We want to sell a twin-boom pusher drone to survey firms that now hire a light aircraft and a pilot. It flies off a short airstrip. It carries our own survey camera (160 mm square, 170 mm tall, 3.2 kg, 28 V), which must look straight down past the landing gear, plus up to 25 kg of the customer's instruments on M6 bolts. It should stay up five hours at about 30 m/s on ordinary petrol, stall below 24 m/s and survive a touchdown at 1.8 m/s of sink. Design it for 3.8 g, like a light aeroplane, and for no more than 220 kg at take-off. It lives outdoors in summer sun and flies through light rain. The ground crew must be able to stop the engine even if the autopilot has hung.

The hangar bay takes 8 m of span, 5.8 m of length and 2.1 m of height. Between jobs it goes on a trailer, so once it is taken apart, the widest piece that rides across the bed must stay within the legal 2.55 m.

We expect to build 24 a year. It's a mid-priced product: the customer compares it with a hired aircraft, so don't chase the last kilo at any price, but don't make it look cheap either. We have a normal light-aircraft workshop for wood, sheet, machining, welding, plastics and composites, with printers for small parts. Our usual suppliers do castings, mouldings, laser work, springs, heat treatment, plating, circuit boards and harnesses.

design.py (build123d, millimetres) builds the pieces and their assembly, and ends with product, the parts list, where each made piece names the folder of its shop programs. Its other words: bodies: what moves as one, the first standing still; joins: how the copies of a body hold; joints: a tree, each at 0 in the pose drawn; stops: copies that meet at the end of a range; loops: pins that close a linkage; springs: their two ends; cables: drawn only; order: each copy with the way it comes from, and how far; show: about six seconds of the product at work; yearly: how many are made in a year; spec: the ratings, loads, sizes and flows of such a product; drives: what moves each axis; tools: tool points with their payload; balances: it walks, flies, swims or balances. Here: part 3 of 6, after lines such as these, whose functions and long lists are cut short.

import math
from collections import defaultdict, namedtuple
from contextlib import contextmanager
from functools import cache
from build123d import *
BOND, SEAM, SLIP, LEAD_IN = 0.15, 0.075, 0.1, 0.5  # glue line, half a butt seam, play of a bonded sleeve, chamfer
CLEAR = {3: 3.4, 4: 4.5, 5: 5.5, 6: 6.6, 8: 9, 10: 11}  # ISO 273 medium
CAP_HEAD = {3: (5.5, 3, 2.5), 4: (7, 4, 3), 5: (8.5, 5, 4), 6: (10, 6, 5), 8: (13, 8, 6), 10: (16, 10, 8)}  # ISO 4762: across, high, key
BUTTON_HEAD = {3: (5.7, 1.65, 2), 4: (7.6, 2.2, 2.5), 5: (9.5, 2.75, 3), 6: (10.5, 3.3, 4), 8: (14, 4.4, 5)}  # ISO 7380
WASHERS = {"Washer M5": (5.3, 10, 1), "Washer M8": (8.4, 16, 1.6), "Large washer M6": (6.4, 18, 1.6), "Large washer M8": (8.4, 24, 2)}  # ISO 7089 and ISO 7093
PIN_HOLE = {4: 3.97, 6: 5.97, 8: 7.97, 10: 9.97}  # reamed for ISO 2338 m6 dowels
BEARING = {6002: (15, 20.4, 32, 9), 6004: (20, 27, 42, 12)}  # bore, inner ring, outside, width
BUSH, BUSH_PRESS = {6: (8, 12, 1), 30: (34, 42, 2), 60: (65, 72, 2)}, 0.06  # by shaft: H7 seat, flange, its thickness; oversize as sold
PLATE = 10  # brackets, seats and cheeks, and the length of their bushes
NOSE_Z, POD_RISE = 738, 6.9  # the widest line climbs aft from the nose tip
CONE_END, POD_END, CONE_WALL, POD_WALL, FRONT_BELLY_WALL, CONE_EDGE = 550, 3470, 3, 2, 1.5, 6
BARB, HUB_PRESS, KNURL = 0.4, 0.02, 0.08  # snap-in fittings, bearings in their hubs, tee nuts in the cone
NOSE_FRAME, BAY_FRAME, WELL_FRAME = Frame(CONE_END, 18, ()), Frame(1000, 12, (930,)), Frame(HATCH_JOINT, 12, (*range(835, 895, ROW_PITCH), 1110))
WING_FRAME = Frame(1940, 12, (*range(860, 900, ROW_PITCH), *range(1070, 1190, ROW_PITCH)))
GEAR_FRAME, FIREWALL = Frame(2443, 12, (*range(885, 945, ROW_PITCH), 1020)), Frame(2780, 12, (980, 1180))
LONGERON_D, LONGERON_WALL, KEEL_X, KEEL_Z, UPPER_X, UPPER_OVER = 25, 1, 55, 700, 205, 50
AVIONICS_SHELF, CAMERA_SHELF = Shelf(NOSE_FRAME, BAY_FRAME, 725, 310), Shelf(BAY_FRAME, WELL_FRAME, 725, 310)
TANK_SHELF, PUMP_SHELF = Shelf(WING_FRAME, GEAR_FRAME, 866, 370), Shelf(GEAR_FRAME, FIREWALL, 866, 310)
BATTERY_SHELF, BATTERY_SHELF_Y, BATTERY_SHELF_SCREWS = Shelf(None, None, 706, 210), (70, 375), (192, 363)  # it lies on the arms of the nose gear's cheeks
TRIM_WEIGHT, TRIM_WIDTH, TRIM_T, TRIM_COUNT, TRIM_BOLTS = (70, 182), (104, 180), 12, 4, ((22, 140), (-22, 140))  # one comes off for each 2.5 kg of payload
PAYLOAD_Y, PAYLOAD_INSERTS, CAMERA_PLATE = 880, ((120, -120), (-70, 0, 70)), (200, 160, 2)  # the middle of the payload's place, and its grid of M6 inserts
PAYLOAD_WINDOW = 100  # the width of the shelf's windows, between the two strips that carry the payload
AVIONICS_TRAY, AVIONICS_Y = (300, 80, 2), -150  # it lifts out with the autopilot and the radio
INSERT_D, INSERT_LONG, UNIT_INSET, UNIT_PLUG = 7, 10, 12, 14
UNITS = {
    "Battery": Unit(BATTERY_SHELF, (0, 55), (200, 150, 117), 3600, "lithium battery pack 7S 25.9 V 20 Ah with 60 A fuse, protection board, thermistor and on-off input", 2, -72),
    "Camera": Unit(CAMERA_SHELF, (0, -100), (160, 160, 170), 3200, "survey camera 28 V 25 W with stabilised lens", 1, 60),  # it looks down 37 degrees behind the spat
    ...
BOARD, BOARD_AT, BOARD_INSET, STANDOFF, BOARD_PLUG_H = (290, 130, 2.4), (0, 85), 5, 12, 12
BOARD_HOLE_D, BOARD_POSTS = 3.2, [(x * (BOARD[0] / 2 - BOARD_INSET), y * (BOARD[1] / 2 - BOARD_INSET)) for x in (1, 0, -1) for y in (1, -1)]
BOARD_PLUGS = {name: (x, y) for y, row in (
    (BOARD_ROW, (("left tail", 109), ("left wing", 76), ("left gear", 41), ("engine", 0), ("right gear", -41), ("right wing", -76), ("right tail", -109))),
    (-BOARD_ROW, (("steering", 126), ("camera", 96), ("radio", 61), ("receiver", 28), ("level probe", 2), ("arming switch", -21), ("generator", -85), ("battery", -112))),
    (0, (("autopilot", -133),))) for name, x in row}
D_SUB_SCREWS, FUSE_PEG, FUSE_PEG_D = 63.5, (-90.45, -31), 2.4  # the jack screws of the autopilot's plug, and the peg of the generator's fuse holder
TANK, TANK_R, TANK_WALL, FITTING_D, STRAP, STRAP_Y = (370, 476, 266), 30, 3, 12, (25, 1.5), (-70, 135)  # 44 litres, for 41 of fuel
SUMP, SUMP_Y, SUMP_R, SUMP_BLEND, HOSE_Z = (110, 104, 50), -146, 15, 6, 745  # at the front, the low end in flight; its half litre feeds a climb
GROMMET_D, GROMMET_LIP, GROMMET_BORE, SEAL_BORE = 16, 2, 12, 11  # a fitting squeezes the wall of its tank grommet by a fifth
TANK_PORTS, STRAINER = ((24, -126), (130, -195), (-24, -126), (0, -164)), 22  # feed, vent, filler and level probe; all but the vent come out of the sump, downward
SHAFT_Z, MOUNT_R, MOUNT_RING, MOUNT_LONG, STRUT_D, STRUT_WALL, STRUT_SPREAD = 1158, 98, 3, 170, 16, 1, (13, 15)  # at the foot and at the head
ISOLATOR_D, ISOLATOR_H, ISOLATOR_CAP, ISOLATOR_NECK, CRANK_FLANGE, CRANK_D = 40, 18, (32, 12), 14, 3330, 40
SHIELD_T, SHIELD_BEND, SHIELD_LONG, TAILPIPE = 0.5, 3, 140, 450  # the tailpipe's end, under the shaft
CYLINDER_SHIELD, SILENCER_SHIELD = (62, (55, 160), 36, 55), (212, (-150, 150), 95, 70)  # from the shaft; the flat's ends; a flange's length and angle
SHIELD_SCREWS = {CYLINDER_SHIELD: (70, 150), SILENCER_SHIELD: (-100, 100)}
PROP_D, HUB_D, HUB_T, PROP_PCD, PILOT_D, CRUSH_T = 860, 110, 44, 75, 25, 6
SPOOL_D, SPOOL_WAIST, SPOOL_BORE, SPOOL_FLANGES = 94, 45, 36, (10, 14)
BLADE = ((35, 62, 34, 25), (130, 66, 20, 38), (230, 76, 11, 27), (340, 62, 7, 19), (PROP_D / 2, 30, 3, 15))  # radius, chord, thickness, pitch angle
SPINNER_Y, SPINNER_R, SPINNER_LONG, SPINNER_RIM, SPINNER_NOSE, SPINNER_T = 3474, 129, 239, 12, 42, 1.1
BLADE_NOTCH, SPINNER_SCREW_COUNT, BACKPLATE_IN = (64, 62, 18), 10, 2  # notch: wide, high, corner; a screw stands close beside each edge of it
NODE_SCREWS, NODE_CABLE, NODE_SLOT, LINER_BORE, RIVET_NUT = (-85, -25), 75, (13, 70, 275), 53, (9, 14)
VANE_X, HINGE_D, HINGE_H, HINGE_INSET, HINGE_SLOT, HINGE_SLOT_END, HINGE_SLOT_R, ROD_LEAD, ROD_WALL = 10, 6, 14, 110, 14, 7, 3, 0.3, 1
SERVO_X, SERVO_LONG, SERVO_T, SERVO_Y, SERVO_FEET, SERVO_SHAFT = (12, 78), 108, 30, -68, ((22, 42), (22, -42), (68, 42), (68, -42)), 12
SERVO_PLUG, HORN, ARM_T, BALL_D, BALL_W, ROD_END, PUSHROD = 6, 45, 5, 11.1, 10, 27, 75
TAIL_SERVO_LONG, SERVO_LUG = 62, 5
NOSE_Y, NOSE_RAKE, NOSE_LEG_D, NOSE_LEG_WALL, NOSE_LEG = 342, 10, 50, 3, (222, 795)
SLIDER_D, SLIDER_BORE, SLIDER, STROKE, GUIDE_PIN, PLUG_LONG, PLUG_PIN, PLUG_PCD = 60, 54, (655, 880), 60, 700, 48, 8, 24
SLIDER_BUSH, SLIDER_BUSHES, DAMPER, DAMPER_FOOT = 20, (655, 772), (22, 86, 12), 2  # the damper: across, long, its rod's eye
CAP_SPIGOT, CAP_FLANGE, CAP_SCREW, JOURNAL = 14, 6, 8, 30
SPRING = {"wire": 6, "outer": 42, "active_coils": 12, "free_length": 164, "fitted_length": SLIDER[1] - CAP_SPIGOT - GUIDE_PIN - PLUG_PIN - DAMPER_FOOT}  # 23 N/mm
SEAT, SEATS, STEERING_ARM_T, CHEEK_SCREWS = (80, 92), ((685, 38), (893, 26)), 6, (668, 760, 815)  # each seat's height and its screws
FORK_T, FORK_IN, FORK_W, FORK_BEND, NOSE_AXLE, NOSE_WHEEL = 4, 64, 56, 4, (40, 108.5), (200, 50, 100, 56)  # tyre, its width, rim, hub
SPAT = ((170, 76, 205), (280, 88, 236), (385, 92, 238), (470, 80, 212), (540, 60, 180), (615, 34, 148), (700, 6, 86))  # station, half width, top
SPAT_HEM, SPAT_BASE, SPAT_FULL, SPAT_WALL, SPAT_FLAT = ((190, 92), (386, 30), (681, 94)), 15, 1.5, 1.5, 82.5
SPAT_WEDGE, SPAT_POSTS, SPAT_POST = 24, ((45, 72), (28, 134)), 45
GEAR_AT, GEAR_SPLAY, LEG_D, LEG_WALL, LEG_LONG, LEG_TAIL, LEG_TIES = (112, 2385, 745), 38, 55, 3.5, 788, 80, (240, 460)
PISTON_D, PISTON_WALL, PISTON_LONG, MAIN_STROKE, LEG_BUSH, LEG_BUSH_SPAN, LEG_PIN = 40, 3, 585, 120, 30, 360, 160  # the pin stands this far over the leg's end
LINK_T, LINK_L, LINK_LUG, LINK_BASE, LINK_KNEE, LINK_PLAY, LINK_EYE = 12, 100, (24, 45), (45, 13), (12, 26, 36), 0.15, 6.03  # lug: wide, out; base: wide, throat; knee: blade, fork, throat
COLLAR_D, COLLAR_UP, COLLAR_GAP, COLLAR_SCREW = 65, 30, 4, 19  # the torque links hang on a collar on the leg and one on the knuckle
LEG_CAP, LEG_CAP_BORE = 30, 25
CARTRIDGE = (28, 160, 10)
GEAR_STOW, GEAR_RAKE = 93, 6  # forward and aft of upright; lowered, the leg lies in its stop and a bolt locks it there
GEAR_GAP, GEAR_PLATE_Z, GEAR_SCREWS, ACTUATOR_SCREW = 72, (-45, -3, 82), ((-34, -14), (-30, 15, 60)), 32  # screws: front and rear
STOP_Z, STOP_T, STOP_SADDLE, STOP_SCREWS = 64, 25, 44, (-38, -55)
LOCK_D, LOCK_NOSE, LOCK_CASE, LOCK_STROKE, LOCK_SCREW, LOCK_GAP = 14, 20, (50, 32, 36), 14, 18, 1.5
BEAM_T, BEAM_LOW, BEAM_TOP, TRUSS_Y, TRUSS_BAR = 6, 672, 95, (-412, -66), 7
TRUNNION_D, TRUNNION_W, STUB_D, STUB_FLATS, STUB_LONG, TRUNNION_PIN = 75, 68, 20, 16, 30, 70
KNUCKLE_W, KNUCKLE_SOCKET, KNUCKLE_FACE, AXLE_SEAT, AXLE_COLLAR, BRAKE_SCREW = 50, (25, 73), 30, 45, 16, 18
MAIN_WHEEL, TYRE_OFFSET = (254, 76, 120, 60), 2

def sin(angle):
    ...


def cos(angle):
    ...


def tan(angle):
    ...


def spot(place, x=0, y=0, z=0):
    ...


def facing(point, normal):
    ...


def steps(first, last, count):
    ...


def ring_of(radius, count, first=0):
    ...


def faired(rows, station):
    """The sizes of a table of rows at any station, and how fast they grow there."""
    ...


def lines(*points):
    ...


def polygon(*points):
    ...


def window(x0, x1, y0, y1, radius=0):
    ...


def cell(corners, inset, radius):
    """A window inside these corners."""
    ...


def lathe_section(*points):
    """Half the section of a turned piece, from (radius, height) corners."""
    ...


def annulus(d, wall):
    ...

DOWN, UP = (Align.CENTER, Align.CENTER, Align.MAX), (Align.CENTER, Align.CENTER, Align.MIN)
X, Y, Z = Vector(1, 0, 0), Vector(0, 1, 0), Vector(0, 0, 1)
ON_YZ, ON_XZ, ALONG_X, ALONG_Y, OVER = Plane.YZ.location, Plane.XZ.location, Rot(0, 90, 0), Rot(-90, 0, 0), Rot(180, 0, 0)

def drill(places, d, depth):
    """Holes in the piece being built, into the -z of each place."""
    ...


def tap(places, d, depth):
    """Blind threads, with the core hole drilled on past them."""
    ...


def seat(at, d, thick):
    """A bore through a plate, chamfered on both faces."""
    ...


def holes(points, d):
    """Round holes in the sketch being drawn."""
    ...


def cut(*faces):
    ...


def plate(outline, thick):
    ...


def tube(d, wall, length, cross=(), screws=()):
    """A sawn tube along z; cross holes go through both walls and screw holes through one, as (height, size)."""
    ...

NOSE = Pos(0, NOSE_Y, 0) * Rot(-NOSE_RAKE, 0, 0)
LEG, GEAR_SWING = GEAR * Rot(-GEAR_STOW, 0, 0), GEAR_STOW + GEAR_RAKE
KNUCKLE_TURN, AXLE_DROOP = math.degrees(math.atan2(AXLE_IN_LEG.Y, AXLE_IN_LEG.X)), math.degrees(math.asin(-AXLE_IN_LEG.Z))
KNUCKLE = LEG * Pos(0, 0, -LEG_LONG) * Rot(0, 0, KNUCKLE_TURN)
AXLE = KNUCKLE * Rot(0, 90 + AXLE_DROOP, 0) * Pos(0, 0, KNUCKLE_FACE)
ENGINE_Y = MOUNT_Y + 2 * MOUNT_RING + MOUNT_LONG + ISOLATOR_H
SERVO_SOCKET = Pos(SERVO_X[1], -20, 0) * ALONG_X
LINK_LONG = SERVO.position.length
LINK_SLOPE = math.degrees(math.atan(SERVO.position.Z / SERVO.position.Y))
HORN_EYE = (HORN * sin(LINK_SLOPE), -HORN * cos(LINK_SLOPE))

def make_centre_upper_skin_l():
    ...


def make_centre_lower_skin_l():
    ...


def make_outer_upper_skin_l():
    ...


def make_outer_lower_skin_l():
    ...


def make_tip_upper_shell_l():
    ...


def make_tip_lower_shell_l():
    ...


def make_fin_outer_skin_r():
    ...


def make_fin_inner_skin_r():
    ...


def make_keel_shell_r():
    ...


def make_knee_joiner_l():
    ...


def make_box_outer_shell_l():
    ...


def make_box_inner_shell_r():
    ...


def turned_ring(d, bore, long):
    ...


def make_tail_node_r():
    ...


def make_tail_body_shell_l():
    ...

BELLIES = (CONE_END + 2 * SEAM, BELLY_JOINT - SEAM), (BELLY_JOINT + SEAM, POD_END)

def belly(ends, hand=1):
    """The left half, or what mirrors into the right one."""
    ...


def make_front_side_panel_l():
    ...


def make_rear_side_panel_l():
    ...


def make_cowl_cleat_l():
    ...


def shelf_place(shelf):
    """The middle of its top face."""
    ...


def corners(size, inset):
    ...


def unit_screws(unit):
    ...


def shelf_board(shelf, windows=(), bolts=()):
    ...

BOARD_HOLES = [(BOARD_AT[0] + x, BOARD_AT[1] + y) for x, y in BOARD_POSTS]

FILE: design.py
def make_trim_weight():
    side = [(wide / 2, y) for wide, y in zip(TRIM_WIDTH, TRIM_WEIGHT)]
    with BuildSketch() as outline:
        add(polygon(*side, *[(-x, y) for x, y in side[::-1]]))
        fillet(outline.vertices(), 6)
        holes(TRIM_BOLTS, CLEAR[8])
    return plate(outline.sketch, TRIM_T)


CAMERA_PLATE_SCREWS = corners((CAMERA_PLATE[0], CAMERA_PLATE[1] - 60), 9)
TRAY_HOLES = [(x, AVIONICS_Y + y) for x, y in corners(AVIONICS_TRAY[:2], 9)]
PAYLOAD_AT = PAYLOAD_Y - shelf_place(AVIONICS_SHELF).position.Y
PAYLOAD_HOLES = [(x, PAYLOAD_AT + y) for x in PAYLOAD_INSERTS[0] for y in PAYLOAD_INSERTS[1]]


def make_camera_plate():
    """The camera lifts out on it, once the front deck is off and four screws are undone from above."""
    with BuildSketch() as outline:
        RectangleRounded(*CAMERA_PLATE[:2], 8)
        holes([*unit_screws(UNITS["Camera"]), *CAMERA_PLATE_SCREWS], CLEAR[4])
        holes([(0, 0)], 120)
    return plate(outline.sketch, CAMERA_PLATE[2])


def make_camera_shelf():
    camera = UNITS["Camera"].at[1]
    return shelf_board(CAMERA_SHELF, [window(-125, 125, 38, 132, 25), *(window(x - 16, x + 16, -135, 10, 15) for x in (122, -122))],
                       [([(0, camera)], 120), ([(x, camera + y) for x, y in CAMERA_PLATE_SCREWS], INSERT_D + SLIP), (BOARD_HOLES, CLEAR[3])])


def avionics_windows(radius):
    return [window(x - 30, x + 30, y - 32, y + 32, radius) for unit in UNITS.values() if unit.shelf == AVIONICS_SHELF for x, y in [unit.at]]


def make_avionics_tray():
    with BuildSketch() as outline:
        with Locations((0, AVIONICS_Y)):
            RectangleRounded(*AVIONICS_TRAY[:2], 8)
        cut(*avionics_windows(12))
        holes([*TRAY_HOLES, *((unit.at[0] + x, unit.at[1] + y) for unit in UNITS.values() if unit.shelf == AVIONICS_SHELF for x, y in unit_screws(unit))], CLEAR[4])
    return plate(outline.sketch, AVIONICS_TRAY[2])


def make_avionics_shelf():
    half = PAYLOAD_WINDOW / 2
    return shelf_board(AVIONICS_SHELF, [window(-half, half, PAYLOAD_AT - 85, PAYLOAD_AT + 60, 40), window(-half, half, -90, -12, 25), *avionics_windows(20)],
                       [(TRAY_HOLES, INSERT_D + SLIP), (PAYLOAD_HOLES, RIVET_NUT[0])])


def make_tank_shelf():
    wide, long = (size / 2 + SUMP_BLEND + 1 for size in SUMP[:2])
    sides = [window(*sorted((hand * x0, hand * 153)), *ys, 30) for hand in (1, -1) for x0, ys in ((wide + 20, (-200, -16)), (17, (16, 200)))]
    return shelf_board(TANK_SHELF, [*sides, window(-wide, wide, SUMP_Y - long, SUMP_Y + long, SUMP_R + 10), window(-wide, wide, SUMP_Y + long + 30, -16, 18)])


def make_pump_shelf():
    return shelf_board(PUMP_SHELF, [window(-135, 135, 75, 145, 30), window(-135, -20, -145, -85, 28), window(60, 135, -145, -85, 28), window(-110, -40, -52, 12, 25), window(-8, 50, -75, 55, 20), window(64, 106, -24, 44, 18)])


UPPER_LONG = round((FIREWALL.y + FIREWALL.thick - NOSE_FRAME.y) / cos(POD_RISE)) - 5
KEEL_LONG = GEAR_FRAME.y + GEAR_FRAME.thick - NOSE_FRAME.y - 1


def make_keel_longeron():
    return tube(LONGERON_D, LONGERON_WALL, KEEL_LONG)


def make_upper_longeron():
    return tube(LONGERON_D, LONGERON_WALL, UPPER_LONG)


TANK_HOLES = [Pos(*at, TANK[2]) if k == 1 else Pos(*at, -SUMP[2]) * Rot(0, 180, 0) for k, at in enumerate(TANK_PORTS)]


def tank_body(depth=0):
    with BuildPart() as body:
        with Locations((0, 0, TANK[2] / 2)):
            Box(*(size - 2 * depth for size in TANK))
        fillet(body.edges(), TANK_R - depth)
        with BuildSketch(Plane.XY.offset(depth)), Locations((0, SUMP_Y)):
            RectangleRounded(SUMP[0] - 2 * depth, SUMP[1] - 2 * depth, SUMP_R + 5 - depth)
        extrude(amount=-SUMP[2])
        fillet(body.faces().sort_by(Axis.Z)[0].edges(), SUMP_R - depth)
        floor = body.faces().filter_by(Plane.XY).sort_by(Axis.Z)[1]
        fillet(floor.inner_wires()[0].edges(), SUMP_BLEND + depth)
    return body.part


def make_fuel_tank():
    with BuildPart() as part:
        add(tank_body())
        add(tank_body(TANK_WALL), mode=Mode.SUBTRACT)
        drill(TANK_HOLES, GROMMET_D, TANK_WALL)
    return part.part


def make_power_board():
    with BuildPart() as part:
        with BuildSketch():
            Rectangle(*BOARD[:2])
            holes([*BOARD_POSTS, *((BOARD_PLUGS["autopilot"][0], end * D_SUB_SCREWS / 2) for end in (1, -1))], BOARD_HOLE_D)
            holes([FUSE_PEG], FUSE_PEG_D)
        extrude(amount=BOARD[2])
    return part.part


# ---------------------------------------------------------------- engine mount, propeller drive and spinner; z is the shaft

ISOLATORS, CYLINDER_Z, CRANK_LONG = ring_of(MOUNT_R, 4, 45), 135, CRANK_FLANGE - ENGINE_Y


def make_mount_ring():
    with BuildPart() as part:
        with BuildSketch():
            add(annulus(2 * MOUNT_R + 22, 22))
            with Locations(*ISOLATORS):
                Circle(ISOLATOR_CAP[0] / 2 + 2)
            holes(ring_of(MOUNT_R, 4), CLEAR[8])
            holes(ISOLATORS, ISOLATOR_NECK)
        extrude(amount=MOUNT_RING)
    return part.part


def strut_ends(quarter, hand):
    foot, head = 90 * quarter + hand * STRUT_SPREAD[0], 90 * quarter + hand * (45 - STRUT_SPREAD[1])
    return [Vector(MOUNT_R * cos(angle), MOUNT_R * sin(angle), z) for angle, z in ((foot, 0), (head, MOUNT_LONG))]


STRUT_LONG = (strut_ends(0, 1)[1] - strut_ends(0, 1)[0]).length
STRUT_MITRE = math.degrees(math.acos(MOUNT_LONG / STRUT_LONG))


def make_mount_strut():
    with BuildPart() as part:
        extrude(Pos(0, 0, -STRUT_D) * annulus(STRUT_D, STRUT_WALL), STRUT_LONG + 2 * STRUT_D)
        for z, keep in ((0, Keep.TOP), (STRUT_LONG, Keep.BOTTOM)):
            split(bisect_by=Plane((0, 0, z), z_dir=(sin(STRUT_MITRE), 0, cos(STRUT_MITRE))), keep=keep)
    return part.part


def heat_shield(shield, flanges):
    """A flat with flanges bent up at these ends (-1, 1); z = 0 is the face away from the heat."""
    _, ends, long, angle = shield
    with BuildPart() as part:
        with BuildSketch():
            add(window(*ends, -SHIELD_LONG / 2, SHIELD_LONG / 2))
            cut(*shield_holes(shield))
        extrude(amount=SHIELD_T)
        for end in flanges:
            x = ends[end > 0]
            bend = Axis((x, 0, SHIELD_T + SHIELD_BEND), Y * -end)
            edge = Pos(x, 0, 0) * ON_YZ * window(-SHIELD_LONG / 2, SHIELD_LONG / 2, 0, SHIELD_T)
            revolve(edge, bend, angle)
            extrude(edge.rotate(bend, angle), long, dir=(end * cos(angle), 0, sin(angle)))
    return part.part


def shield_holes(shield):
    """For its screws and, under the silencer, for the duct."""
    return [Pos(x, 0) * Face(Wire.make_circle(d / 2)) for x, d in [*((x, CLEAR[5]) for x in SHIELD_SCREWS[shield]), *[(0, 114)] * (shield == SILENCER_SHIELD)]]


def make_cylinder_shield():
    return heat_shield(CYLINDER_SHIELD, (1,))


def make_silencer_shield():
    return heat_shield(SILENCER_SHIELD, (-1, 1))


SHIELDS = [(CYLINDER_SHIELD, Plane((0, -CYLINDER_SHIELD[0], CYLINDER_Z + 10 * hand), X * hand, Y).location) for hand in (1, -1)]
SHIELDS += [(SILENCER_SHIELD, Plane((0, SILENCER_SHIELD[0], CYLINDER_Z), X, -Y).location)]

SHIELD_BOSSES = [at * Pos(x, 0, SHIELD_T) * OVER for shield, at in SHIELDS for x in SHIELD_SCREWS[shield]]


PROP_BOLTS, SPOOL_LONG = ring_of(PROP_PCD / 2, 6), SPINNER_Y + BACKPLATE_IN - CRANK_FLANGE


def make_propeller_spool():
    r, waist, pilot, (front, rear), c = SPOOL_D / 2, SPOOL_WAIST / 2, PILOT_D / 2 - 0.02, SPOOL_FLANGES, LEAD_IN
    with BuildPart() as part:
        revolve(lathe_section((SPOOL_BORE / 2 + c, 0), (r, 0), (r, front), (waist, front), (waist, SPOOL_LONG - rear), (r, SPOOL_LONG - rear), (r, SPOOL_LONG), (pilot, SPOOL_LONG),
                              (pilot, SPOOL_LONG + 20 - c), (pilot - c, SPOOL_LONG + 20), (0, SPOOL_LONG + 20), (0, 124), (SPOOL_BORE / 2, 124), (SPOOL_BORE / 2, c)), Axis.Z)
        drill([Pos(*at, front) for at in ring_of(PROP_PCD / 2, 6, 30)], CLEAR[8], front)
        drill([Pos(*at, SPOOL_LONG) for at in PROP_BOLTS], 8, rear)
    return part.part


BACKPLATE_R = SPINNER_R - SPINNER_T - 0.05
SPINNER_SCREWS = [facing((x * SPINNER_R, y * SPINNER_R, BACKPLATE_IN + PLATE / 2), (x, y, 0)) for x, y in ring_of(1, SPINNER_SCREW_COUNT)]


def make_spinner_backplate():  # a spoke runs out to each screw
    pitch, rim = 360 / SPINNER_SCREW_COUNT, BACKPLATE_R - 2.5
    with BuildPart() as part:
        with BuildSketch():
            Circle(BACKPLATE_R)
            holes(PROP_BOLTS, CLEAR[8])
            gap = cell([(r * cos(pitch * share), r * sin(pitch * share)) for r, share in ((46, 0), (rim, 0), (rim, 0.5), (rim, 1), (46, 1))], 3.5, 9)
            with PolarLocations(0, SPINNER_SCREW_COUNT):
                add(gap, mode=Mode.SUBTRACT)
        extrude(amount=PLATE / 2, both=True)
        seat((0, 0), PILOT_D, PLATE)
        tap([Pos(0, 0, -BACKPLATE_IN - PLATE / 2) * at * Pos(0, 0, BACKPLATE_R - SPINNER_R) for at in SPINNER_SCREWS], 4, 10)
    return part.part


def make_crush_plate():
    with BuildPart() as part:
        with BuildSketch():
            add(annulus(SPOOL_D, (SPOOL_D - PILOT_D) / 2))
            holes(PROP_BOLTS, CLEAR[8])
        extrude(amount=CRUSH_T)
    return part.part


def spinner_line(depth):
    """From the rim to the tip: a short cylinder, a long arc and a round nose."""
    rise, drop = SPINNER_LONG - SPINNER_NOSE - SPINNER_RIM, SPINNER_R - SPINNER_NOSE
    flank = (rise ** 2 + drop ** 2) / (2 * drop) + SPINNER_NOSE
    turn = math.degrees(math.asin(rise / (flank - SPINNER_NOSE)))
    side = [(SPINNER_R - flank + (flank - depth) * cos(a), SPINNER_RIM + (flank - depth) * sin(a)) for a in (0, turn / 2, turn)]
    nose = [((SPINNER_NOSE - depth) * cos(a), SPINNER_LONG - SPINNER_NOSE + (SPINNER_NOSE - depth) * sin(a)) for a in (turn, (turn + 90) / 2, 90)]
    return [*lines((SPINNER_R - depth, 0), side[0]), Edge.make_three_point_arc(*side), Edge.make_three_point_arc(*nose)]


def blade_notch():
    return window(-BLADE_NOTCH[0] / 2, BLADE_NOTCH[0] / 2, -30, *BLADE_NOTCH[1:])


def make_spinner():
    outer, inner = spinner_line(0), spinner_line(SPINNER_T)
    with BuildPart() as part:
        revolve(Plane.XZ * Face(Wire([*outer, *inner, *lines(outer[0] @ 0, inner[0] @ 0), *lines(outer[-1] @ 1, inner[-1] @ 1)])), Axis.Z)
        extrude(Plane.XZ * blade_notch(), SPINNER_R + 1, both=True, mode=Mode.SUBTRACT)
        drill(SPINNER_SCREWS, CLEAR[4], 2 * SPINNER_T)
    return part.part


# ---------------------------------------------------------------- nose gear; z runs up the leg

def make_nose_leg():
    long = NOSE_LEG[1] - NOSE_LEG[0]
    return tube(NOSE_LEG_D, NOSE_LEG_WALL, long, [(z, PIN_HOLE[8]) for z in (PLUG_LONG - PLUG_PIN, GUIDE_PIN - NOSE_LEG[0])])


FORK_SCREWS = ring_of(PLUG_PCD / 2, 4, 45)


def make_leg_plug():
    with BuildPart() as part:
        Cylinder((NOSE_LEG_D - SLIP) / 2 - NOSE_LEG_WALL, PLUG_LONG, align=UP)
        chamfer(part.edges().filter_by(GeomType.CIRCLE), LEAD_IN)
        drill([facing((NOSE_LEG_D / 2, 0, PLUG_LONG - PLUG_PIN), X)], PIN_HOLE[8], NOSE_LEG_D)
        tap([Pos(*at) * OVER for at in FORK_SCREWS], 6, 14)
    return part.part


def guide_slot():
    """In the steering tube, as x along the tube: the guide pin turns the leg and ends its stroke."""
    with BuildSketch() as slot, Locations((GUIDE_PIN + STROKE / 2 - SLIDER[0], 0)):
        SlotOverall(STROKE + 8.1, 8.1)
    return slot.sketch


def make_steering_tube():
    long, out, bore, c = SLIDER[1] - SLIDER[0], SLIDER_D / 2 - 0.025, SLIDER_BORE / 2, LEAD_IN
    with BuildPart() as part:
        revolve(lathe_section((bore + c, 0), (out - c, 0), (out, c), (out, long - c), (out - c, long), (bore + c, long), (bore, long - c), (bore, c)), Axis.Z)
        drill([facing((out, 0, long - CAP_SPIGOT / 2), X)], PIN_HOLE[6], SLIDER_D)
        extrude(Rot(0, -90, 0) * guide_slot(), SLIDER_D, both=True, mode=Mode.SUBTRACT)
    return part.part


ARM_Z = SEATS[1][0] + PLATE / 2 + 0.3  # the steering arm's underside
LINK_Z = ARM_Z + STEERING_ARM_T + BALL_W / 2
SERVO_AT = Vector(SEAT[0] / 2 + PLATE + SERVO_T / 2, -math.sqrt(LINK_LONG ** 2 - (SEAT[0] / 2 + PLATE + SERVO_T / 2) ** 2))
STEERING = NOSE * Pos(0, 0, LINK_Z) * Rot(0, 0, math.degrees(math.atan2(SERVO_AT.X, -SERVO_AT.Y)) + LINK_SLOPE) * ALONG_X
STEERING_SERVO = NOSE * Pos(SERVO_AT.X, SERVO_AT.Y, LINK_Z) * ALONG_X
CAP_SCREWS = [(0, CAP_SCREW), (0, -CAP_SCREW)]


def make_steering_cap():
    spigot, flange, journal, top, c = (SLIDER_BORE - SLIP) / 2, SLIDER_D / 2 - 0.025, JOURNAL / 2 - 0.025, ARM_Z - SLIDER[1], LEAD_IN
    eye = DAMPER[2] / 2 + SLIP
    with BuildPart() as part:
        revolve(lathe_section((0, -1), (eye, -1), (eye, c - CAP_SPIGOT), (eye + c, -CAP_SPIGOT), (spigot - c, -CAP_SPIGOT), (spigot, c - CAP_SPIGOT), (spigot, 0),
                              (flange, 0), (flange, CAP_FLANGE), (journal, CAP_FLANGE), (journal, top - c), (journal - c, top), (0, top)), Axis.Z)
        drill([facing((flange, 0, -CAP_SPIGOT / 2), X)], PIN_HOLE[6], SLIDER_D)
        tap([Pos(*at, top) for at in CAP_SCREWS], 6, 13)
    return part.part


def make_steering_arm():
    eye = spot(NOSE.inverse() * STEERING, 0, *HORN_EYE)
    with BuildPart() as part:
        with BuildSketch():
            Circle(JOURNAL / 2 + 5)
            with Locations((eye.X / 2, eye.Y / 2)):
                SlotCenterToCenter(HORN, 14, rotation=math.degrees(math.atan2(eye.Y, eye.X)))
            holes(CAP_SCREWS, CLEAR[6])
            holes([(eye.X, eye.Y)], 5)
        extrude(amount=STEERING_ARM_T)
    return part.part


def seat_screws(spread):
    return [facing((hand * SEAT[0] / 2, y, 0), X * hand) for hand in (1, -1) for y in (spread, -spread)]


def steering_seat(shaft, spread):
    with BuildPart() as part:
        Box(*SEAT, PLATE)
        seat((0, 0), BUSH[shaft][0], PLATE)
        tap(seat_screws(spread), 5, 12)
    return part.part


def make_lower_seat():
    return steering_seat(SLIDER_D, SEATS[0][1])


def make_upper_seat():
    return steering_seat(JOURNAL, SEATS[1][1])


CHEEK_AT = Vector(0, NOSE_FRAME.y, CHEEK_SCREWS[0])
STEERING_FEET = [STEERING_SERVO * Pos(x, y, -SERVO_T / 2 - PLATE) * OVER for x, y in SERVO_FEET]


def make_gear_cheek():
    """Its arm carries the battery shelf."""
    def flat(point):
        return point.Y - CHEEK_AT.Y, point.Z - CHEEK_AT.Z

    def along_leg(y, z):
        return flat(spot(NOSE, 0, y, z))

    top, nose, low = LINK_Z - SERVO_X[0], SERVO_AT.Y - SERVO_LONG / 2, SEATS[0][0] - 8
    (tip, shelf), heel = flat(Vector(0, BATTERY_SHELF_SCREWS[0] - 60, BATTERY_SHELF.z)), along_leg(-SEAT[1] / 2 - 6, low + 55)
    with BuildPart() as part:
        with BuildSketch() as outline:
            add(polygon((0, -12), (0, CHEEK_SCREWS[-1] - CHEEK_AT.Z + 12), along_leg(SEAT[1] / 2, top), along_leg(nose, top), along_leg(nose, top - 68), along_leg(-SEAT[1] / 2 - 6, top - 110),
                        (heel[0] - 4, shelf), (tip, shelf), (tip, shelf - 14), along_leg(-SEAT[1] / 2, low - 4), along_leg(SEAT[1] / 2, low)))
            fillet([outline.vertices().sort_by_distance(at)[0] for at in (along_leg(-SEAT[1] / 2 - 6, top - 110), (heel[0] - 4, shelf))], 12)
            holes([along_leg(y, z) for z, spread in SEATS for y in (spread, -spread)], CLEAR[5])
            holes([flat(at.position) for at in STEERING_FEET], CLEAR[4])
            holes([along_leg(3, 745)], 80)
            holes([along_leg(5, 835)], 70)
            holes([along_leg(SERVO_AT.Y, 860)], 44)
        extrude(amount=PLATE / 2, both=True)
        tap([facing((0, z - CHEEK_AT.Z, 0), X) for z in CHEEK_SCREWS], 6, 13)
        tap([facing((y - CHEEK_AT.Y, shelf, 0), Y) for y in BATTERY_SHELF_SCREWS], 5, 11)
    return part.part


FORK_OUT, FORK_KNEE = FORK_IN / 2 + FORK_T, NOSE_LEG[0] - FORK_T - FORK_BEND


def fork_blade():
    """One side of the fork below its bend: x aft, y up the leg."""
    (axle_y, axle_z), (low, high) = NOSE_AXLE, SPAT_POSTS
    with BuildSketch() as blade:
        add(polygon((-FORK_W / 2, FORK_KNEE), (-FORK_W / 2, FORK_KNEE - 12), (axle_y - 26, axle_z), (low[0] - 9, low[1] - 9), (low[0] + 9, low[1] - 9),
                    (axle_y + 20, axle_z), (FORK_W / 2, FORK_KNEE - 12), (FORK_W / 2, FORK_KNEE)))
        holes([NOSE_AXLE], 8.1)
        holes(SPAT_POSTS, CLEAR[5])
    return blade.sketch


def fork_crown():
    with BuildSketch() as crown:
        add(window(0, FORK_IN / 2 - FORK_BEND, -FORK_W / 2, FORK_W / 2))
        holes(FORK_SCREWS, CLEAR[6])
    return crown.sketch


@cache
def make_fork_half_l():
    bend_x = FORK_IN / 2 - FORK_BEND
    with BuildPart() as part:
        extrude(Pos(FORK_IN / 2, 0, -NOSE_LEG[0]) * ON_YZ * fork_blade(), FORK_T, dir=X)
        revolve(Pos(bend_x, 0, 0) * ON_YZ * window(-FORK_W / 2, FORK_W / 2, -FORK_T, 0), Axis((bend_x, 0, -FORK_T - FORK_BEND), Y), 90)
        extrude(fork_crown(), FORK_T, dir=-Z)
    return part.part


def make_nose_axle():
    long = FORK_IN - 0.2
    with BuildPart() as part:
        Cylinder(BEARING[6002][0] / 2 - 0.005, long, align=UP)
        chamfer(part.edges().filter_by(GeomType.CIRCLE), LEAD_IN)
        tap([Pos(0, 0, long), OVER], 8, 15)
    return part.part


def spacer(bearing, long):
    bore, ring = BEARING[bearing][0] / 2 + 0.1, BEARING[bearing][1] // 2
    with BuildPart() as part:
        revolve(lathe_section((bore, 0), (ring, 0), (ring, long), (bore, long)), Axis.Z)
    return part.part


def make_nose_hub_spacer():
    return spacer(6002, NOSE_WHEEL[3] - 2 * BEARING[6002][3])


def make_nose_axle_collar():
    return spacer(6002, (FORK_IN - NOSE_WHEEL[3]) / 2)


def spat_body(depth):
    """The left half of the spat: arches along y, a wedge in front and a small flat for its screws."""
    sections = []
    for y in steps(SPAT[0][0], SPAT[-1][0], 10):
        (wide, top, _), (widens, rises, _) = faired(tuple((*row, 0) for row in SPAT), y)
        wide, high = wide - depth * math.hypot(1, widens), top - depth * math.hypot(1, rises) - SPAT_BASE
        start, crown = Vector(wide, y, SPAT_BASE), Vector(0, y, SPAT_BASE + high)
        arch = Edge.make_bezier(start, (wide * 0.97, y, crown.Z - high * 0.05), crown, weights=[1, SPAT_FULL, 1])
        sections.append(Wire([arch, *lines(crown, crown + Vector(-8, 0, 0.5), (-8, y, SPAT_BASE), start)]))
    with BuildPart() as body:
        add(Solid.make_loft(sections))
        for point, normal in (((0, SPAT_HEM[0][0], 0), Vector(cos(SPAT_WEDGE), -sin(SPAT_WEDGE), 0)), ((SPAT_FLAT, 0, 0), X)):
            split(bisect_by=Plane(point, z_dir=normal).offset(-depth), keep=Keep.BOTTOM)
    return body.part


def spat_outline():
    (y0, z0), low, (y1, z1) = SPAT_HEM
    face = polygon((y0 - 15, z0 + 15 * (z0 - low[1]) / (low[0] - y0)), low, (y1, z1), (y1, 300), (y0 - 15, 300))
    return face


def spat_leg_hole():
    with BuildSketch() as hole, Locations((0, spot(NOSE, 0, 0, NOSE_LEG[0] + 14).Y)):
        SlotOverall(NOSE_LEG_D + 8, NOSE_LEG_D + 3, rotation=90)
    return hole.sketch


SPAT_SCREWS = [NOSE * Pos(SPAT_FLAT, *at) * ALONG_X for at in SPAT_POSTS]


@cache
def make_spat_shell_l():
    with BuildPart() as part:
        add(spat_body(0))
        extrude(Plane.YZ.offset(SEAM) * spat_outline(), 200, dir=X, mode=Mode.INTERSECT)
        add(spat_body(SPAT_WALL), mode=Mode.SUBTRACT)
        extrude(spat_leg_hole(), 300, dir=Z, mode=Mode.SUBTRACT)
        drill(SPAT_SCREWS, CLEAR[5], 2 * SPAT_WALL)
    return part.part


# ---------------------------------------------------------------- main gear

GEAR_PLATE_Y = (WING_FRAME.y + WING_FRAME.thick - GEAR_AT[1] + 0.05, GEAR_FRAME.y - BEAM_T - GEAR_AT[1] - 0.05)
LOWERED = Rot(0, 0, GEAR_RAKE)  # the lowered leg, as seen on a gear plate
STOP_HOLES, LOCK_HOLES = ([tuple(spot(LOWERED, y, STOP_Z))[:2] for y in row] for row in (STOP_SCREWS, (0, LOCK_SCREW, -LOCK_SCREW)))
LOCK_REACH, LEG_END = PLATE + (GEAR_GAP - LEG_D) / 2 - LOCK_GAP, LEG_LONG - KNUCKLE_SOCKET[1] - LINK_T - COLLAR_GAP - MAIN_STROKE
LEG_PIN_Z = LEG_END - LEG_PIN  # like the leg's end, under the trunnion
ACTUATOR_SCREWS = corners((2 * ACTUATOR_SCREW, 2 * ACTUATOR_SCREW), 0)
STUB_START = GEAR_GAP / 2 + PLATE + 1


def make_gear_plate():
    (front, rear), (low, nose, high) = GEAR_PLATE_Y, GEAR_PLATE_Z
    nodes = [((y, low + 4), (y, nose - 4 + (high - nose) * (y - front) / (TRUSS_Y[1] - front))) for y in steps(*TRUSS_Y, 3)]
    with BuildPart() as part:
        with BuildSketch():
            add(polygon((front, low), (rear, low), (rear, high), (TRUSS_Y[1], high), (front, nose)))
            for (a, b), (c, d) in zip(nodes, nodes[1:]):
                cut(cell([a, c, b], TRUSS_BAR / 2, 4), cell([b, c, d], TRUSS_BAR / 2, 4))
            holes(ACTUATOR_SCREWS, CLEAR[6])
            holes([(-43, 0)], 26)
            holes([(0, 36)], 18)
            holes(STOP_HOLES, 8.1)
            holes(LOCK_HOLES[1:], CLEAR[5])
        extrude(amount=PLATE / 2, both=True)
        seat((0, 0), BUSH[JOURNAL][0], PLATE)
        seat(LOCK_HOLES[0], LOCK_NOSE, PLATE)
        tap([facing((y, z, 0), X * end) for y, end, row in zip(GEAR_PLATE_Y, (-1, 1), GEAR_SCREWS) for z in row], 6, 14)
    return part.part


def make_down_stop():
    """A saddle between the two plates, in which the tail of the lowered leg lies; z runs along the leg."""
    back, shoulder = STOP_SCREWS[1] - 8, -LEG_D / 2 - 2
    with BuildPart() as part:
        with BuildSketch() as outline:
            add([window(-GEAR_GAP / 2, GEAR_GAP / 2, back, shoulder), window(-STOP_SADDLE / 2, STOP_SADDLE / 2, shoulder, -LEG_D / 3)])
            fillet(outline.vertices().filter_by(lambda v: abs(v.Y - shoulder) < 0.01 and abs(v.X) < GEAR_GAP / 2 - 1), 5)
            holes([(0, 0)], LEG_D)
            holes([(0, sum(STOP_SCREWS) / 2)], 16)
        extrude(amount=STOP_T / 2, both=True)
        tap([facing((hand * GEAR_GAP / 2, y, 0), X * hand) for hand in (1, -1) for y in STOP_SCREWS], 8, 17)
    return part.part


def stub_flats():
    """As seen down the leg's bore: x along the trunnion."""
    return [window(STUB_START + 0.5, STUB_START + STUB_LONG + 12, *sorted((hand * STUB_FLATS / 2, hand * STUB_D * 1.5)), 9.5) for hand in (1, -1)]


def make_trunnion():
    body, journal, stub, half, end, c = TRUNNION_D / 2, JOURNAL / 2 - 0.025, STUB_D / 2, TRUNNION_W / 2 - 0.1, STUB_START + STUB_LONG, LEAD_IN
    bevel = (TRUNNION_W - LEG_D) / 2 - 1
    with BuildPart() as part:
        revolve(lathe_section((0, -STUB_START), (journal - c, -STUB_START), (journal, c - STUB_START), (journal, -half), (body - bevel, -half), (body, bevel - half), (body, half - bevel),
                              (body - bevel, half), (journal, half),
                              (journal, STUB_START - c), (journal - c, STUB_START), (stub, STUB_START), (stub, end - c), (stub - c, end), (0, end)), Axis.Z)
        drill([facing((body, 0, 0), X)], LEG_D + SLIP / 2, TRUNNION_D)
        drill([facing((0, body, 0), Y)], PIN_HOLE[8], TRUNNION_D)
        for flat in stub_flats():
            extrude(Rot(0, -90, 0) * flat, STUB_D, both=True, mode=Mode.SUBTRACT)
    return part.part


KNUCKLE_PIN = sum(KNUCKLE_SOCKET) / 2


def make_main_leg():
    with BuildPart() as part:
        extrude(annulus(LEG_D, LEG_WALL), LEG_END + LEG_TAIL)
        drill([facing((0, LEG_D / 2, LEG_END), Y)], PIN_HOLE[8], LEG_D)
        drill([facing((0, LEG_D / 2, LEG_PIN), Y)], PIN_HOLE[10], LEG_D)
        drill([facing((LEG_D / 2, 0, LEG_END + STOP_Z), X)], LOCK_D + 2 * SLIP, LEG_D)
        drill([facing((LEG_D / 2, 0, COLLAR_UP), X)], PIN_HOLE[6], LEG_D)
    return part.part


def make_leg_cap():
    """It backs the leg's tail where the stop and the lock bolt bear."""
    with BuildPart() as part:
        turned_ring(LEG_D - SLIP - 2 * LEG_WALL, LEG_CAP_BORE, LEG_CAP)
        drill([facing((LEG_D / 2, 0, LEG_CAP - LEG_TAIL + STOP_Z), X)], LOCK_D + 2 * SLIP, LEG_D)
    return part.part


def piston_slot():
    """As x along the piston: the leg's pin ends its stroke, and runs clear of both flanks."""
    with BuildSketch() as slot, Locations((LEG_LONG - KNUCKLE_SOCKET[0] - LEG_PIN_Z - MAIN_STROKE / 2, 0)):
        SlotOverall(MAIN_STROKE + 10.1, 11)
    return slot.sketch


@cache
def make_piston_l():
    with BuildPart() as part:
        extrude(annulus(PISTON_D, PISTON_WALL), PISTON_LONG)
        extrude(Plane((0, 0, 0), Z, Y) * piston_slot(), PISTON_D, both=True, mode=Mode.SUBTRACT)
        drill([Rot(0, 0, KNUCKLE_TURN) * facing((0, PISTON_D / 2, KNUCKLE_PIN - KNUCKLE_SOCKET[0]), Y)], PIN_HOLE[10], PISTON_D)
    return part.part


BRAKE_SCREWS, COLLAR_SCREWS = [(0, BRAKE_SCREW), (0, -BRAKE_SCREW)], corners((2 * COLLAR_SCREW, 2 * COLLAR_SCREW), 0)
LEG_COLLAR, PISTON_COLLAR = LEG * Pos(0, 0, COLLAR_UP - LEG_END), LEG * Pos(0, 0, KNUCKLE_SOCKET[1] + LINK_T / 2 - LEG_LONG)
LINK_FOLD = math.degrees(math.asin((LEG_COLLAR.position - PISTON_COLLAR.position).length / 2 / LINK_L))
UPPER_LINK, LOWER_LINK = (at * Pos(0, -LINK_LUG[1]) * Rot(fold, 0, 0) for at, fold in ((LEG_COLLAR, LINK_FOLD), (PISTON_COLLAR, -LINK_FOLD)))


def link_pin_hole(y, d):
    drill([facing((LINK_BASE[0], y, 0), X)], d, 2 * LINK_BASE[0])


def collar(body, bore, screws=()):
    """A ring with the lug for a torque link."""
    wide, out = LINK_LUG
    with BuildSketch() as outline:
        add([body, window(-wide / 2, wide / 2, -out - LINK_T / 2, 0)])
        fillet(outline.vertices().filter_by(lambda v: abs(abs(v.X) - wide / 2) < 0.01 and v.Y > -out), 4.5)
        holes(screws, CLEAR[5])
    extrude(outline.sketch, LINK_T / 2, both=True)
    seat((0, 0), bore + SLIP, LINK_T)
    link_pin_hole(-out, PIN_HOLE[6])


def make_leg_collar():
    with BuildPart() as part:
        collar(Face(Wire.make_circle(COLLAR_D / 2)), LEG_D)
        drill([facing((COLLAR_D / 2, 0, 0), X)], PIN_HOLE[6], COLLAR_D)
    return part.part


def make_piston_collar():
    turned, half = Rot(0, 0, KNUCKLE_TURN), KNUCKLE_W / 2
    with BuildPart() as part:
        collar(turned * window(-half, half, -half, half, 5), PISTON_D, [spot(turned, *at) for at in COLLAR_SCREWS])
    return part.part


def torque_link(forked):
    """The two links keep the wheel straight and leave the piston free to slide. Each forks over its lug; at the knee the upper forks over the lower."""
    (wide, throat), (blade, fork, reach), end = LINK_BASE, LINK_KNEE, LINK_T / 2
    tip = (fork if forked else blade) / 2
    side = [(wide / 2, end), (wide / 2, -throat), (tip, reach + 4 - LINK_L), (tip, -LINK_L - end)]
    with BuildPart() as part:
        with BuildSketch() as outline:
            add(polygon(*side, *[(-x, y) for x, y in side[::-1]]))
            fillet(outline.vertices().filter_by_position(Axis.Y, 1 - LINK_L, -throat - 1), 20)
            cut(window(-LINK_LUG[0] / 2 - LINK_PLAY, LINK_LUG[0] / 2 + LINK_PLAY, -throat, 3 * end, 4.5))
            if forked:
                cut(window(-blade / 2 - LINK_PLAY, blade / 2 + LINK_PLAY, -LINK_L - 3 * end, reach - LINK_L, 4.5))
            holes([(0, -throat - 18)], 16)
        extrude(amount=LINK_T / 2, both=True)
        link_pin_hole(0, LINK_EYE)
        link_pin_hole(-LINK_L, PIN_HOLE[6] if forked else LINK_EYE)
    return part.part


def make_upper_link():
    return torque_link(True)


def make_lower_link():
    return torque_link(False)


def make_knuckle():
    axle, half, top = ON_XZ.inverse() * KNUCKLE.inverse() * AXLE, KNUCKLE_W / 2, KNUCKLE_SOCKET[1]
    high, low = (spot(axle, x) for x in (-22, 22))
    with BuildPart() as part:
        with BuildSketch() as outline:
            add(polygon((-half, top), (-half, low.Y + (low.X + half) * tan(AXLE_DROOP)), (low.X, low.Y), (high.X, high.Y), (half, high.Y + 25), (half, top)))
            fillet(outline.vertices().sort_by_distance((half, high.Y + 25))[0], 12)
            holes([(0, KNUCKLE_PIN)], PIN_HOLE[10])
            holes([(0, 0)], PIN_HOLE[6])
        extrude(amount=half, both=True)
        drill([facing((0, top, 0), Y)], PISTON_D + SLIP, top - KNUCKLE_SOCKET[0])
        drill([axle], BEARING[6004][0], AXLE_SEAT)
        tap([axle * Pos(*at) for at in BRAKE_SCREWS], 5, 12)
        tap([facing((x, top, z), Y) for x, z in COLLAR_SCREWS], 5, 10)
    return part.part


def make_main_axle():
    seat_r, journal, collar, end, c = BEARING[6004][0] / 2 + 0.015, BEARING[6004][0] / 2 - 0.005, BEARING[6004][1] // 2, AXLE_COLLAR + MAIN_WHEEL[3] - 0.2, LEAD_IN
    with BuildPart() as part:
        revolve(lathe_section((0, 3 - AXLE_SEAT), (seat_r - c, 3 - AXLE_SEAT), (seat_r, 3 + c - AXLE_SEAT), (seat_r, 0), (collar, 0), (collar, AXLE_COLLAR), (journal, AXLE_COLLAR),
                              (journal, end - c), (journal - c, end), (0, end)), Axis.Z)
        tap([Pos(0, 0, end)], 8, 17)
        drill([facing((0, seat_r, -KNUCKLE_FACE), Y)], PIN_HOLE[6], 2 * seat_r)
    return part.part


def make_main_hub_spacer():
    return spacer(6004, MAIN_WHEEL[3] - 2 * BEARING[6004][3])


# ---------------------------------------------------------------- mirrored pieces

def make_centre_upper_skin_r():
    return mirror(make_centre_upper_skin_l(), Plane.YZ)


def make_centre_lower_skin_r():
    return mirror(make_centre_lower_skin_l(), Plane.YZ)


def make_outer_upper_skin_r():
    return mirror(make_outer_upper_skin_l(), Plane.YZ)


def make_outer_lower_skin_r():
    return mirror(make_outer_lower_skin_l(), Plane.YZ)


def make_tip_upper_shell_r():
    return mirror(make_tip_upper_shell_l(), Plane.YZ)


def make_tip_lower_shell_r():
    return mirror(make_tip_lower_shell_l(), Plane.YZ)


def make_fin_outer_skin_l():
    return mirror(make_fin_outer_skin_r(), Plane.YZ)


def make_fin_inner_skin_l():
    return mirror(make_fin_inner_skin_r(), Plane.YZ)


def make_keel_shell_l():
    return mirror(make_keel_shell_r(), Plane.YZ)


def make_knee_joiner_r():
    return mirror(make_knee_joiner_l(), Plane.YZ)


def make_box_outer_shell_r():
    return mirror(make_box_outer_shell_l(), Plane.YZ)


def make_box_inner_shell_l():
    return mirror(make_box_inner_shell_r(), Plane.YZ)


def make_tail_node_l():
    return mirror(make_tail_node_r(), Plane.YZ)


def make_tail_body_shell_r():
    return mirror(make_tail_body_shell_l(), Plane.YZ)


def make_front_belly_r():
    return mirror(belly(BELLIES[0], -1), Plane.YZ)


def make_rear_belly_r():
    return mirror(belly(BELLIES[1], -1), Plane.YZ)


def make_front_side_panel_r():
    return mirror(make_front_side_panel_l(), Plane.YZ)


def make_rear_side_panel_r():
    return mirror(make_rear_side_panel_l(), Plane.YZ)


def make_cowl_cleat_r():
    return mirror(make_cowl_cleat_l(), Plane.YZ)


def make_fork_half_r():
    return mirror(make_fork_half_l(), Plane.YZ)


def make_spat_shell_r():
    return mirror(make_spat_shell_l(), Plane.YZ)


def make_piston_r():
    return mirror(make_piston_l(), Plane.YZ)


# ---------------------------------------------------------------- bought parts

def hexagon(flats):
    return polygon(*ring_of(flats / 2 / cos(30), 6))


def screw(d, long, head, high, key):
    with BuildPart() as part:
        revolve(lathe_section((0, -long), (d / 2 - 0.5, -long), (d / 2, 0.5 - long), (d / 2, 0), *head, (0, high)), Axis.Z)
        extrude(Pos(0, 0, high) * hexagon(key), high * 0.55, dir=-Z, mode=Mode.SUBTRACT)
    return part.part


def make_cap_screw(d, long):
    across, high, key = CAP_HEAD[d]
    return screw(d, long, [(across / 2, 0), (across / 2, high * 0.9), (across / 2 - high * 0.1, high)], high, key)


def make_button_screw(d, long):
    across, high, key = BUTTON_HEAD[d]
    return screw(d, long, [(across / 2, 0), (across / 2, high * 0.15), (across * 0.44, high * 0.4), (key * 0.6, high)], high, key)


def make_hexagon_screw(d, long, flats, high):
    with BuildPart() as part:
        revolve(lathe_section((0, -long), (d / 2 - 0.5, -long), (d / 2, 0.5 - long), (d / 2, 0), (0, 0)), Axis.Z)
        extrude(hexagon(flats), high, dir=Z)
    return part.part


def sleeve(*levels):
    """A plain round part from (bore, outside, from, to) levels."""
    with BuildPart() as part:
        for bore, outside, z0, z1 in levels:
            revolve(lathe_section((bore / 2, z0), (outside / 2, z0), (outside / 2, z1), (bore / 2, z1)), Axis.Z)
    return part.part


def make_washer(name):
    bore, outside, thick = WASHERS[name]
    return sleeve((bore, outside, 0, thick))


def make_nut(d, flats, high, collar=0):
    with BuildPart() as part:
        extrude(hexagon(flats), high, dir=Z)
        Cylinder(flats / 2 - 0.5, high + collar, align=UP)
        drill([Pos(0, 0, high + collar)], d, high + collar)
    return part.part


def make_dowel(d, long):
    with BuildPart() as part:
        Cylinder(d / 2, long, align=UP)
        chamfer(part.edges().filter_by(GeomType.CIRCLE), d / 10)
    return part.part


def make_bush(shaft):
    outside, flange, lip = BUSH[shaft]
    bore = shaft + 0.06 + BUSH_PRESS * (shaft == HINGE_D)  # a polymer bush closes by its oversize as it is pressed in
    return sleeve((bore, outside + BUSH_PRESS, -PLATE, 0), (bore, flange, 0, lip))


def make_inner_ring(size):
    bore, ring, _, wide = BEARING[size]
    return sleeve((bore, ring, 0, wide))


def make_outer_ring(size):
    _, ring, outside, wide = BEARING[size]
    return sleeve((ring + 0.1, outside, 0.3, wide - 0.3), (outside - 5, outside, 0, wide))


def make_potted_insert():
    return sleeve((4, INSERT_D, -INSERT_LONG, 0))


def make_rivet_nut():
    return sleeve((6, RIVET_NUT[0] + KNURL, -RIVET_NUT[1], 0))


def make_tee_nut():
    return sleeve((5, INSERT_D + KNURL, -CONE_WALL + 0.5, 0), (5, 15, 0, 1.2), (5, INSERT_D, 1.2, 5))


def make_servo_case(long=SERVO_LONG):
    """A short case has lugs on both faces, at the long one's holes."""
    x0, x1 = SERVO_X
    with BuildPart() as part:
        with Locations(((x0 + x1) / 2, 0, 0)):
            Box(x1 - x0, long, SERVO_T)
        fillet(part.edges().filter_by(Axis.X), 5)
        if long < SERVO_LONG:
            with Locations(*[((x0 + x1) / 2, 0, face * (SERVO_T - SERVO_LUG) / 2) for face in (1, -1)]):
                Box(x1 - x0, SERVO_LONG - 10, SERVO_LUG)
        drill([facing((x0, 0, 0), -X)], SERVO_SHAFT + 0.06, 20)
        drill([Pos(x, y, SERVO_T / 2) for x, y in SERVO_FEET], 4, SERVO_T)
        with Locations(SERVO_SOCKET):
            Cylinder(4, SERVO_PLUG, align=UP)
    return part.part


def make_servo_arm():
    with BuildPart() as part:
        with BuildSketch(Plane.YZ.offset(BALL_W / 2)):
            Circle(10)
            with Locations((0, -HORN / 2)):
                SlotCenterToCenter(HORN, 14, rotation=90)
            holes([(0, -HORN)], 5)
        extrude(amount=ARM_T)
        with Locations(Pos(BALL_W / 2 + ARM_T, 0, 0) * ALONG_X):
            Cylinder(SERVO_SHAFT / 2, 21.9, align=UP)
    return part.part


def make_rod_end():
    with BuildPart() as part:
        with Locations(ALONG_X):
            Cylinder(9, 6)
        with Locations(Pos(0, -ROD_END, 0) * ALONG_Y):
            Cylinder(4.5, ROD_END - 10, align=UP)
        with Locations((0, -10, 0)):
            Box(6, 6, 7)
        Sphere(BALL_D / 2 + 0.03, rotation=(0, 90, 0), mode=Mode.SUBTRACT)
        drill([facing((0, -ROD_END, 0), -Y)], 5, 12)
    return part.part


def make_rod_end_ball():
    with BuildPart() as part:
        Sphere(BALL_D / 2)
        Cylinder(4, BALL_W)
        drill([Pos(0, 0, BALL_D)], 5, 2 * BALL_D)
    return part.part


def make_pushrod():
    return sleeve((0, 5, -PUSHROD, 0))


def make_leg_spring():
    return sleeve((SPRING["outer"] - 2 * SPRING["wire"], SPRING["outer"], 0, SPRING["fitted_length"]))


def make_slide_bush(shaft, outside, long):
    return sleeve((shaft + 0.15, outside - SLIP, 0, long))


def make_damper():
    """The spring stands on its foot."""
    across, long, eye = DAMPER
    return sleeve((0, SPRING["outer"], 0, DAMPER_FOOT), (0, across, DAMPER_FOOT, 8), (8.06, across, 8, long))


def make_damper_rod():
    """From the pin in the steering cap, down."""
    _, long, eye = DAMPER
    free = SLIDER[1] - CAP_SPIGOT / 2 - GUIDE_PIN - PLUG_PIN - long
    with BuildPart() as part:
        add(sleeve((0, eye, -CAP_SPIGOT / 2 - 4, 5.5), (0, 8, -free - 12, -CAP_SPIGOT / 2 - 4)))
        drill([facing((eye, 0, 0), X)], 6.05, 2 * eye)
    return part.part

def cartridge_eye(z):
    with Locations(Pos(0, 0, z)):
        Cylinder(CARTRIDGE[0] / 2, 22)
    drill([facing((0, CARTRIDGE[0], z), Y)], 10.05, 2 * CARTRIDGE[0])


def make_strut_cartridge():
    """From the knuckle's pin, up."""
    across, long, rod = CARTRIDGE
    with BuildPart() as part:
        add(sleeve((rod + 0.06, across, 11, long)))
        cartridge_eye(0)
    return part.part


def make_strut_cartridge_rod():
    """From the leg's pin, down."""
    _, long, rod = CARTRIDGE
    with BuildPart() as part:
        add(sleeve((0, rod, KNUCKLE_PIN + LEG_PIN_Z - LEG_LONG + long - 20, 0)))
        cartridge_eye(0)
    return part.part


def make_lock_case():
    """z runs out from the gear plate; the bolt's collar travels in a room of the stroke's length."""
    with BuildPart() as part:
        Box(*LOCK_CASE, align=UP)
        fillet(part.edges().filter_by(Axis.Z), 5)
        add(sleeve((0, LOCK_NOSE - 0.05, -LOCK_REACH, 0)))
        drill([Pos(0, 0, 10)], LOCK_D + 0.06, LOCK_REACH + 10)
        drill([Pos(0, 0, 10 + LOCK_STROKE + 4)], LOCK_D + 4, LOCK_STROKE + 4)
        drill([Pos(x, 0, 0) * OVER for x in (LOCK_SCREW, -LOCK_SCREW)], 5, 13)
    return part.part


def make_lock_bolt():
    r, top = LOCK_D / 2, 10 + LOCK_STROKE
    with BuildPart() as part:
        revolve(lathe_section((0, -LOCK_REACH), (r - 1, -LOCK_REACH), (r, 2 - LOCK_REACH), (r, top), (r + 1.5, top), (r + 1.5, top + 4), (0, top + 4)), Axis.Z)
    return part.part


def make_tyre(wheel):
    outside, wide, rim, _ = wheel
    with BuildPart() as part:
        section = window(rim / 2, outside / 2, -wide / 2, wide / 2)
        section = section.fillet_2d(wide * 0.44, section.vertices().group_by(Axis.X)[-1])
        revolve(Plane.XZ * section.fillet_2d(wide * 0.2, section.vertices().group_by(Axis.X)[0]), Axis.Z)
    return part.part


def make_hub(wheel, size, disc=0):
    (_, _, rim, wide), (_, _, outside, ring) = wheel, BEARING[size]
    half = wide / 2
    return sleeve((outside - HUB_PRESS, outside + 10, -half, half), (outside - 5, outside, ring - half, half - ring), (outside + 10, rim - 8, -3, 3), (rim - 8, rim, 8 - half, half - 8),
                  *([(outside + 2, disc, -half - 3.5, -half)] if disc else []))


def make_wheel_brake():
    with BuildPart() as part:
        add(sleeve((28, 90, 0, 12)))
        with Locations((0, KNUCKLE_W / 2 + 14, 12)):  # its motor
            Cylinder(13, 40, align=DOWN)
        drill([Pos(*at, 12) for at in BRAKE_SCREWS], CLEAR[5], 12)
        drill([Pos(*at, 12) for at in BRAKE_SCREWS], 10, 6)
    return part.part


def make_actuator_case():
    with BuildPart() as part:
        Box(86, 86, 60, align=UP)
        fillet(part.edges().filter_by(Axis.Z), 8)
        with Locations(Pos(18, -40, 34) * ALONG_Y):
            Cylinder(24, 125, align=DOWN)
        drill([OVER], 32.1, 45)
        drill([Pos(*at) * OVER for at in ACTUATOR_SCREWS], 6, 14)
    return part.part


def make_actuator_output():
    with BuildPart() as part:
        add(sleeve((STUB_D + 1, 28, 1, 11), (0, 32, 11, 44.9)))
        with BuildSketch():
            Circle(STUB_D / 2 + 0.03)
            Rectangle(2 * STUB_D, STUB_FLATS + 0.06, mode=Mode.INTERSECT)
        extrude(amount=45, mode=Mode.SUBTRACT)
    return part.part


def make_isolator():
    """Its neck, round a steel sleeve, passes the mount's ring: the bolt holds the engine even if the rubber fails."""
    return sleeve((8.1, ISOLATOR_D, 0, ISOLATOR_H), (8.1, ISOLATOR_NECK, -MOUNT_RING, 0))


def make_isolator_cap():
    return sleeve((8.1, ISOLATOR_CAP[0], 0, ISOLATOR_CAP[1]))


def make_engine():
    with BuildPart() as part:
        with BuildSketch():
            RectangleRounded(172, 172, 18)
            holes(ISOLATORS, 8)
        extrude(amount=12)
        revolve(lathe_section((0, 12), (72, 12), (72, 58), (50, 66), (64, 80), (64, 200), (36, 245), (36, CRANK_LONG - 14), (0, CRANK_LONG - 14)), Axis.Z)
        for hand in (1, -1):
            with Locations(Pos(0, 0, CYLINDER_Z + 10 * hand) * Rot(0, 90 * hand, 0)):
                Cylinder(34, 176, align=UP)
                Cylinder(11, 200, align=UP)
                with Locations(*[(0, 0, z) for z in range(80, 176, 12)]):
                    Cylinder(52, 3, align=UP)
            with Locations(Pos(110 * hand, 0, CYLINDER_Z + 10 * hand) * ALONG_Y):
                Cylinder(16, 150, align=UP)
        with Locations((0, 72, CYLINDER_Z)):  # the fan blows through the fins into this box, and out of the duct under it
            Box(310, 44, 120)
        with Locations(Pos(0, 90, CYLINDER_Z) * ALONG_Y):
            Cylinder(55, 305, align=UP)
            Cylinder(54, 305, align=UP, mode=Mode.SUBTRACT)
        drill([OVER], 120, 30)
        with Locations(Pos(0, 150, CYLINDER_Z) * ALONG_X):
            Cylinder(48, 300)
        with Locations(Pos(0, 150, CYLINDER_Z) * ALONG_Y):
            Cylinder(15, TAILPIPE - 150, align=UP)
        with Locations(*SHIELD_BOSSES):
            Cylinder(6, 32, align=DOWN)
        drill(SHIELD_BOSSES, 5, 12)
        with Locations((0, -78, CYLINDER_Z)):
            Box(70, 44, 80)
        drill([facing((0, TAILPIPE, CYLINDER_Z), Y)], 27, TAILPIPE - 195)
        drill([Pos(0, 0, CRANK_LONG)], CRANK_D + 0.06, 250)
    return part.part


def make_crankshaft():
    with BuildPart() as part:
        add(sleeve((0, CRANK_D, -249.9, 0), (0, SPOOL_D, -12, 0), (0, SPOOL_BORE - 0.05, 0, 6)))
        drill([Pos(*at) for at in ring_of(PROP_PCD / 2, 6, 30)], 8, 12)
    return part.part


def make_propeller():
    with BuildPart() as part:
        Cylinder(HUB_D / 2, HUB_T)
        blade = Solid.make_loft([Rot(0, -pitch, 0) * Wire.make_ellipse(chord / 2, thick / 2, Plane.XZ.offset(-r)) for r, chord, thick, pitch in BLADE], True)
        add([blade, blade.rotate(Axis.Z, 180)])
        drill([Pos(0, 0, HUB_T / 2)], PILOT_D, HUB_T)
        drill([Pos(*at, HUB_T / 2) for at in PROP_BOLTS], 8.1, HUB_T)
    return part.part


def unit_sockets(name):
    (_, long, high), count = UNITS[name].size, UNITS[name].sockets
    return [Pos(UNITS[name].socket_x + (UNIT_PLUG + 3) * (k - (count - 1) / 2), long / 2, high / 2) * ALONG_Y for k in range(count)]
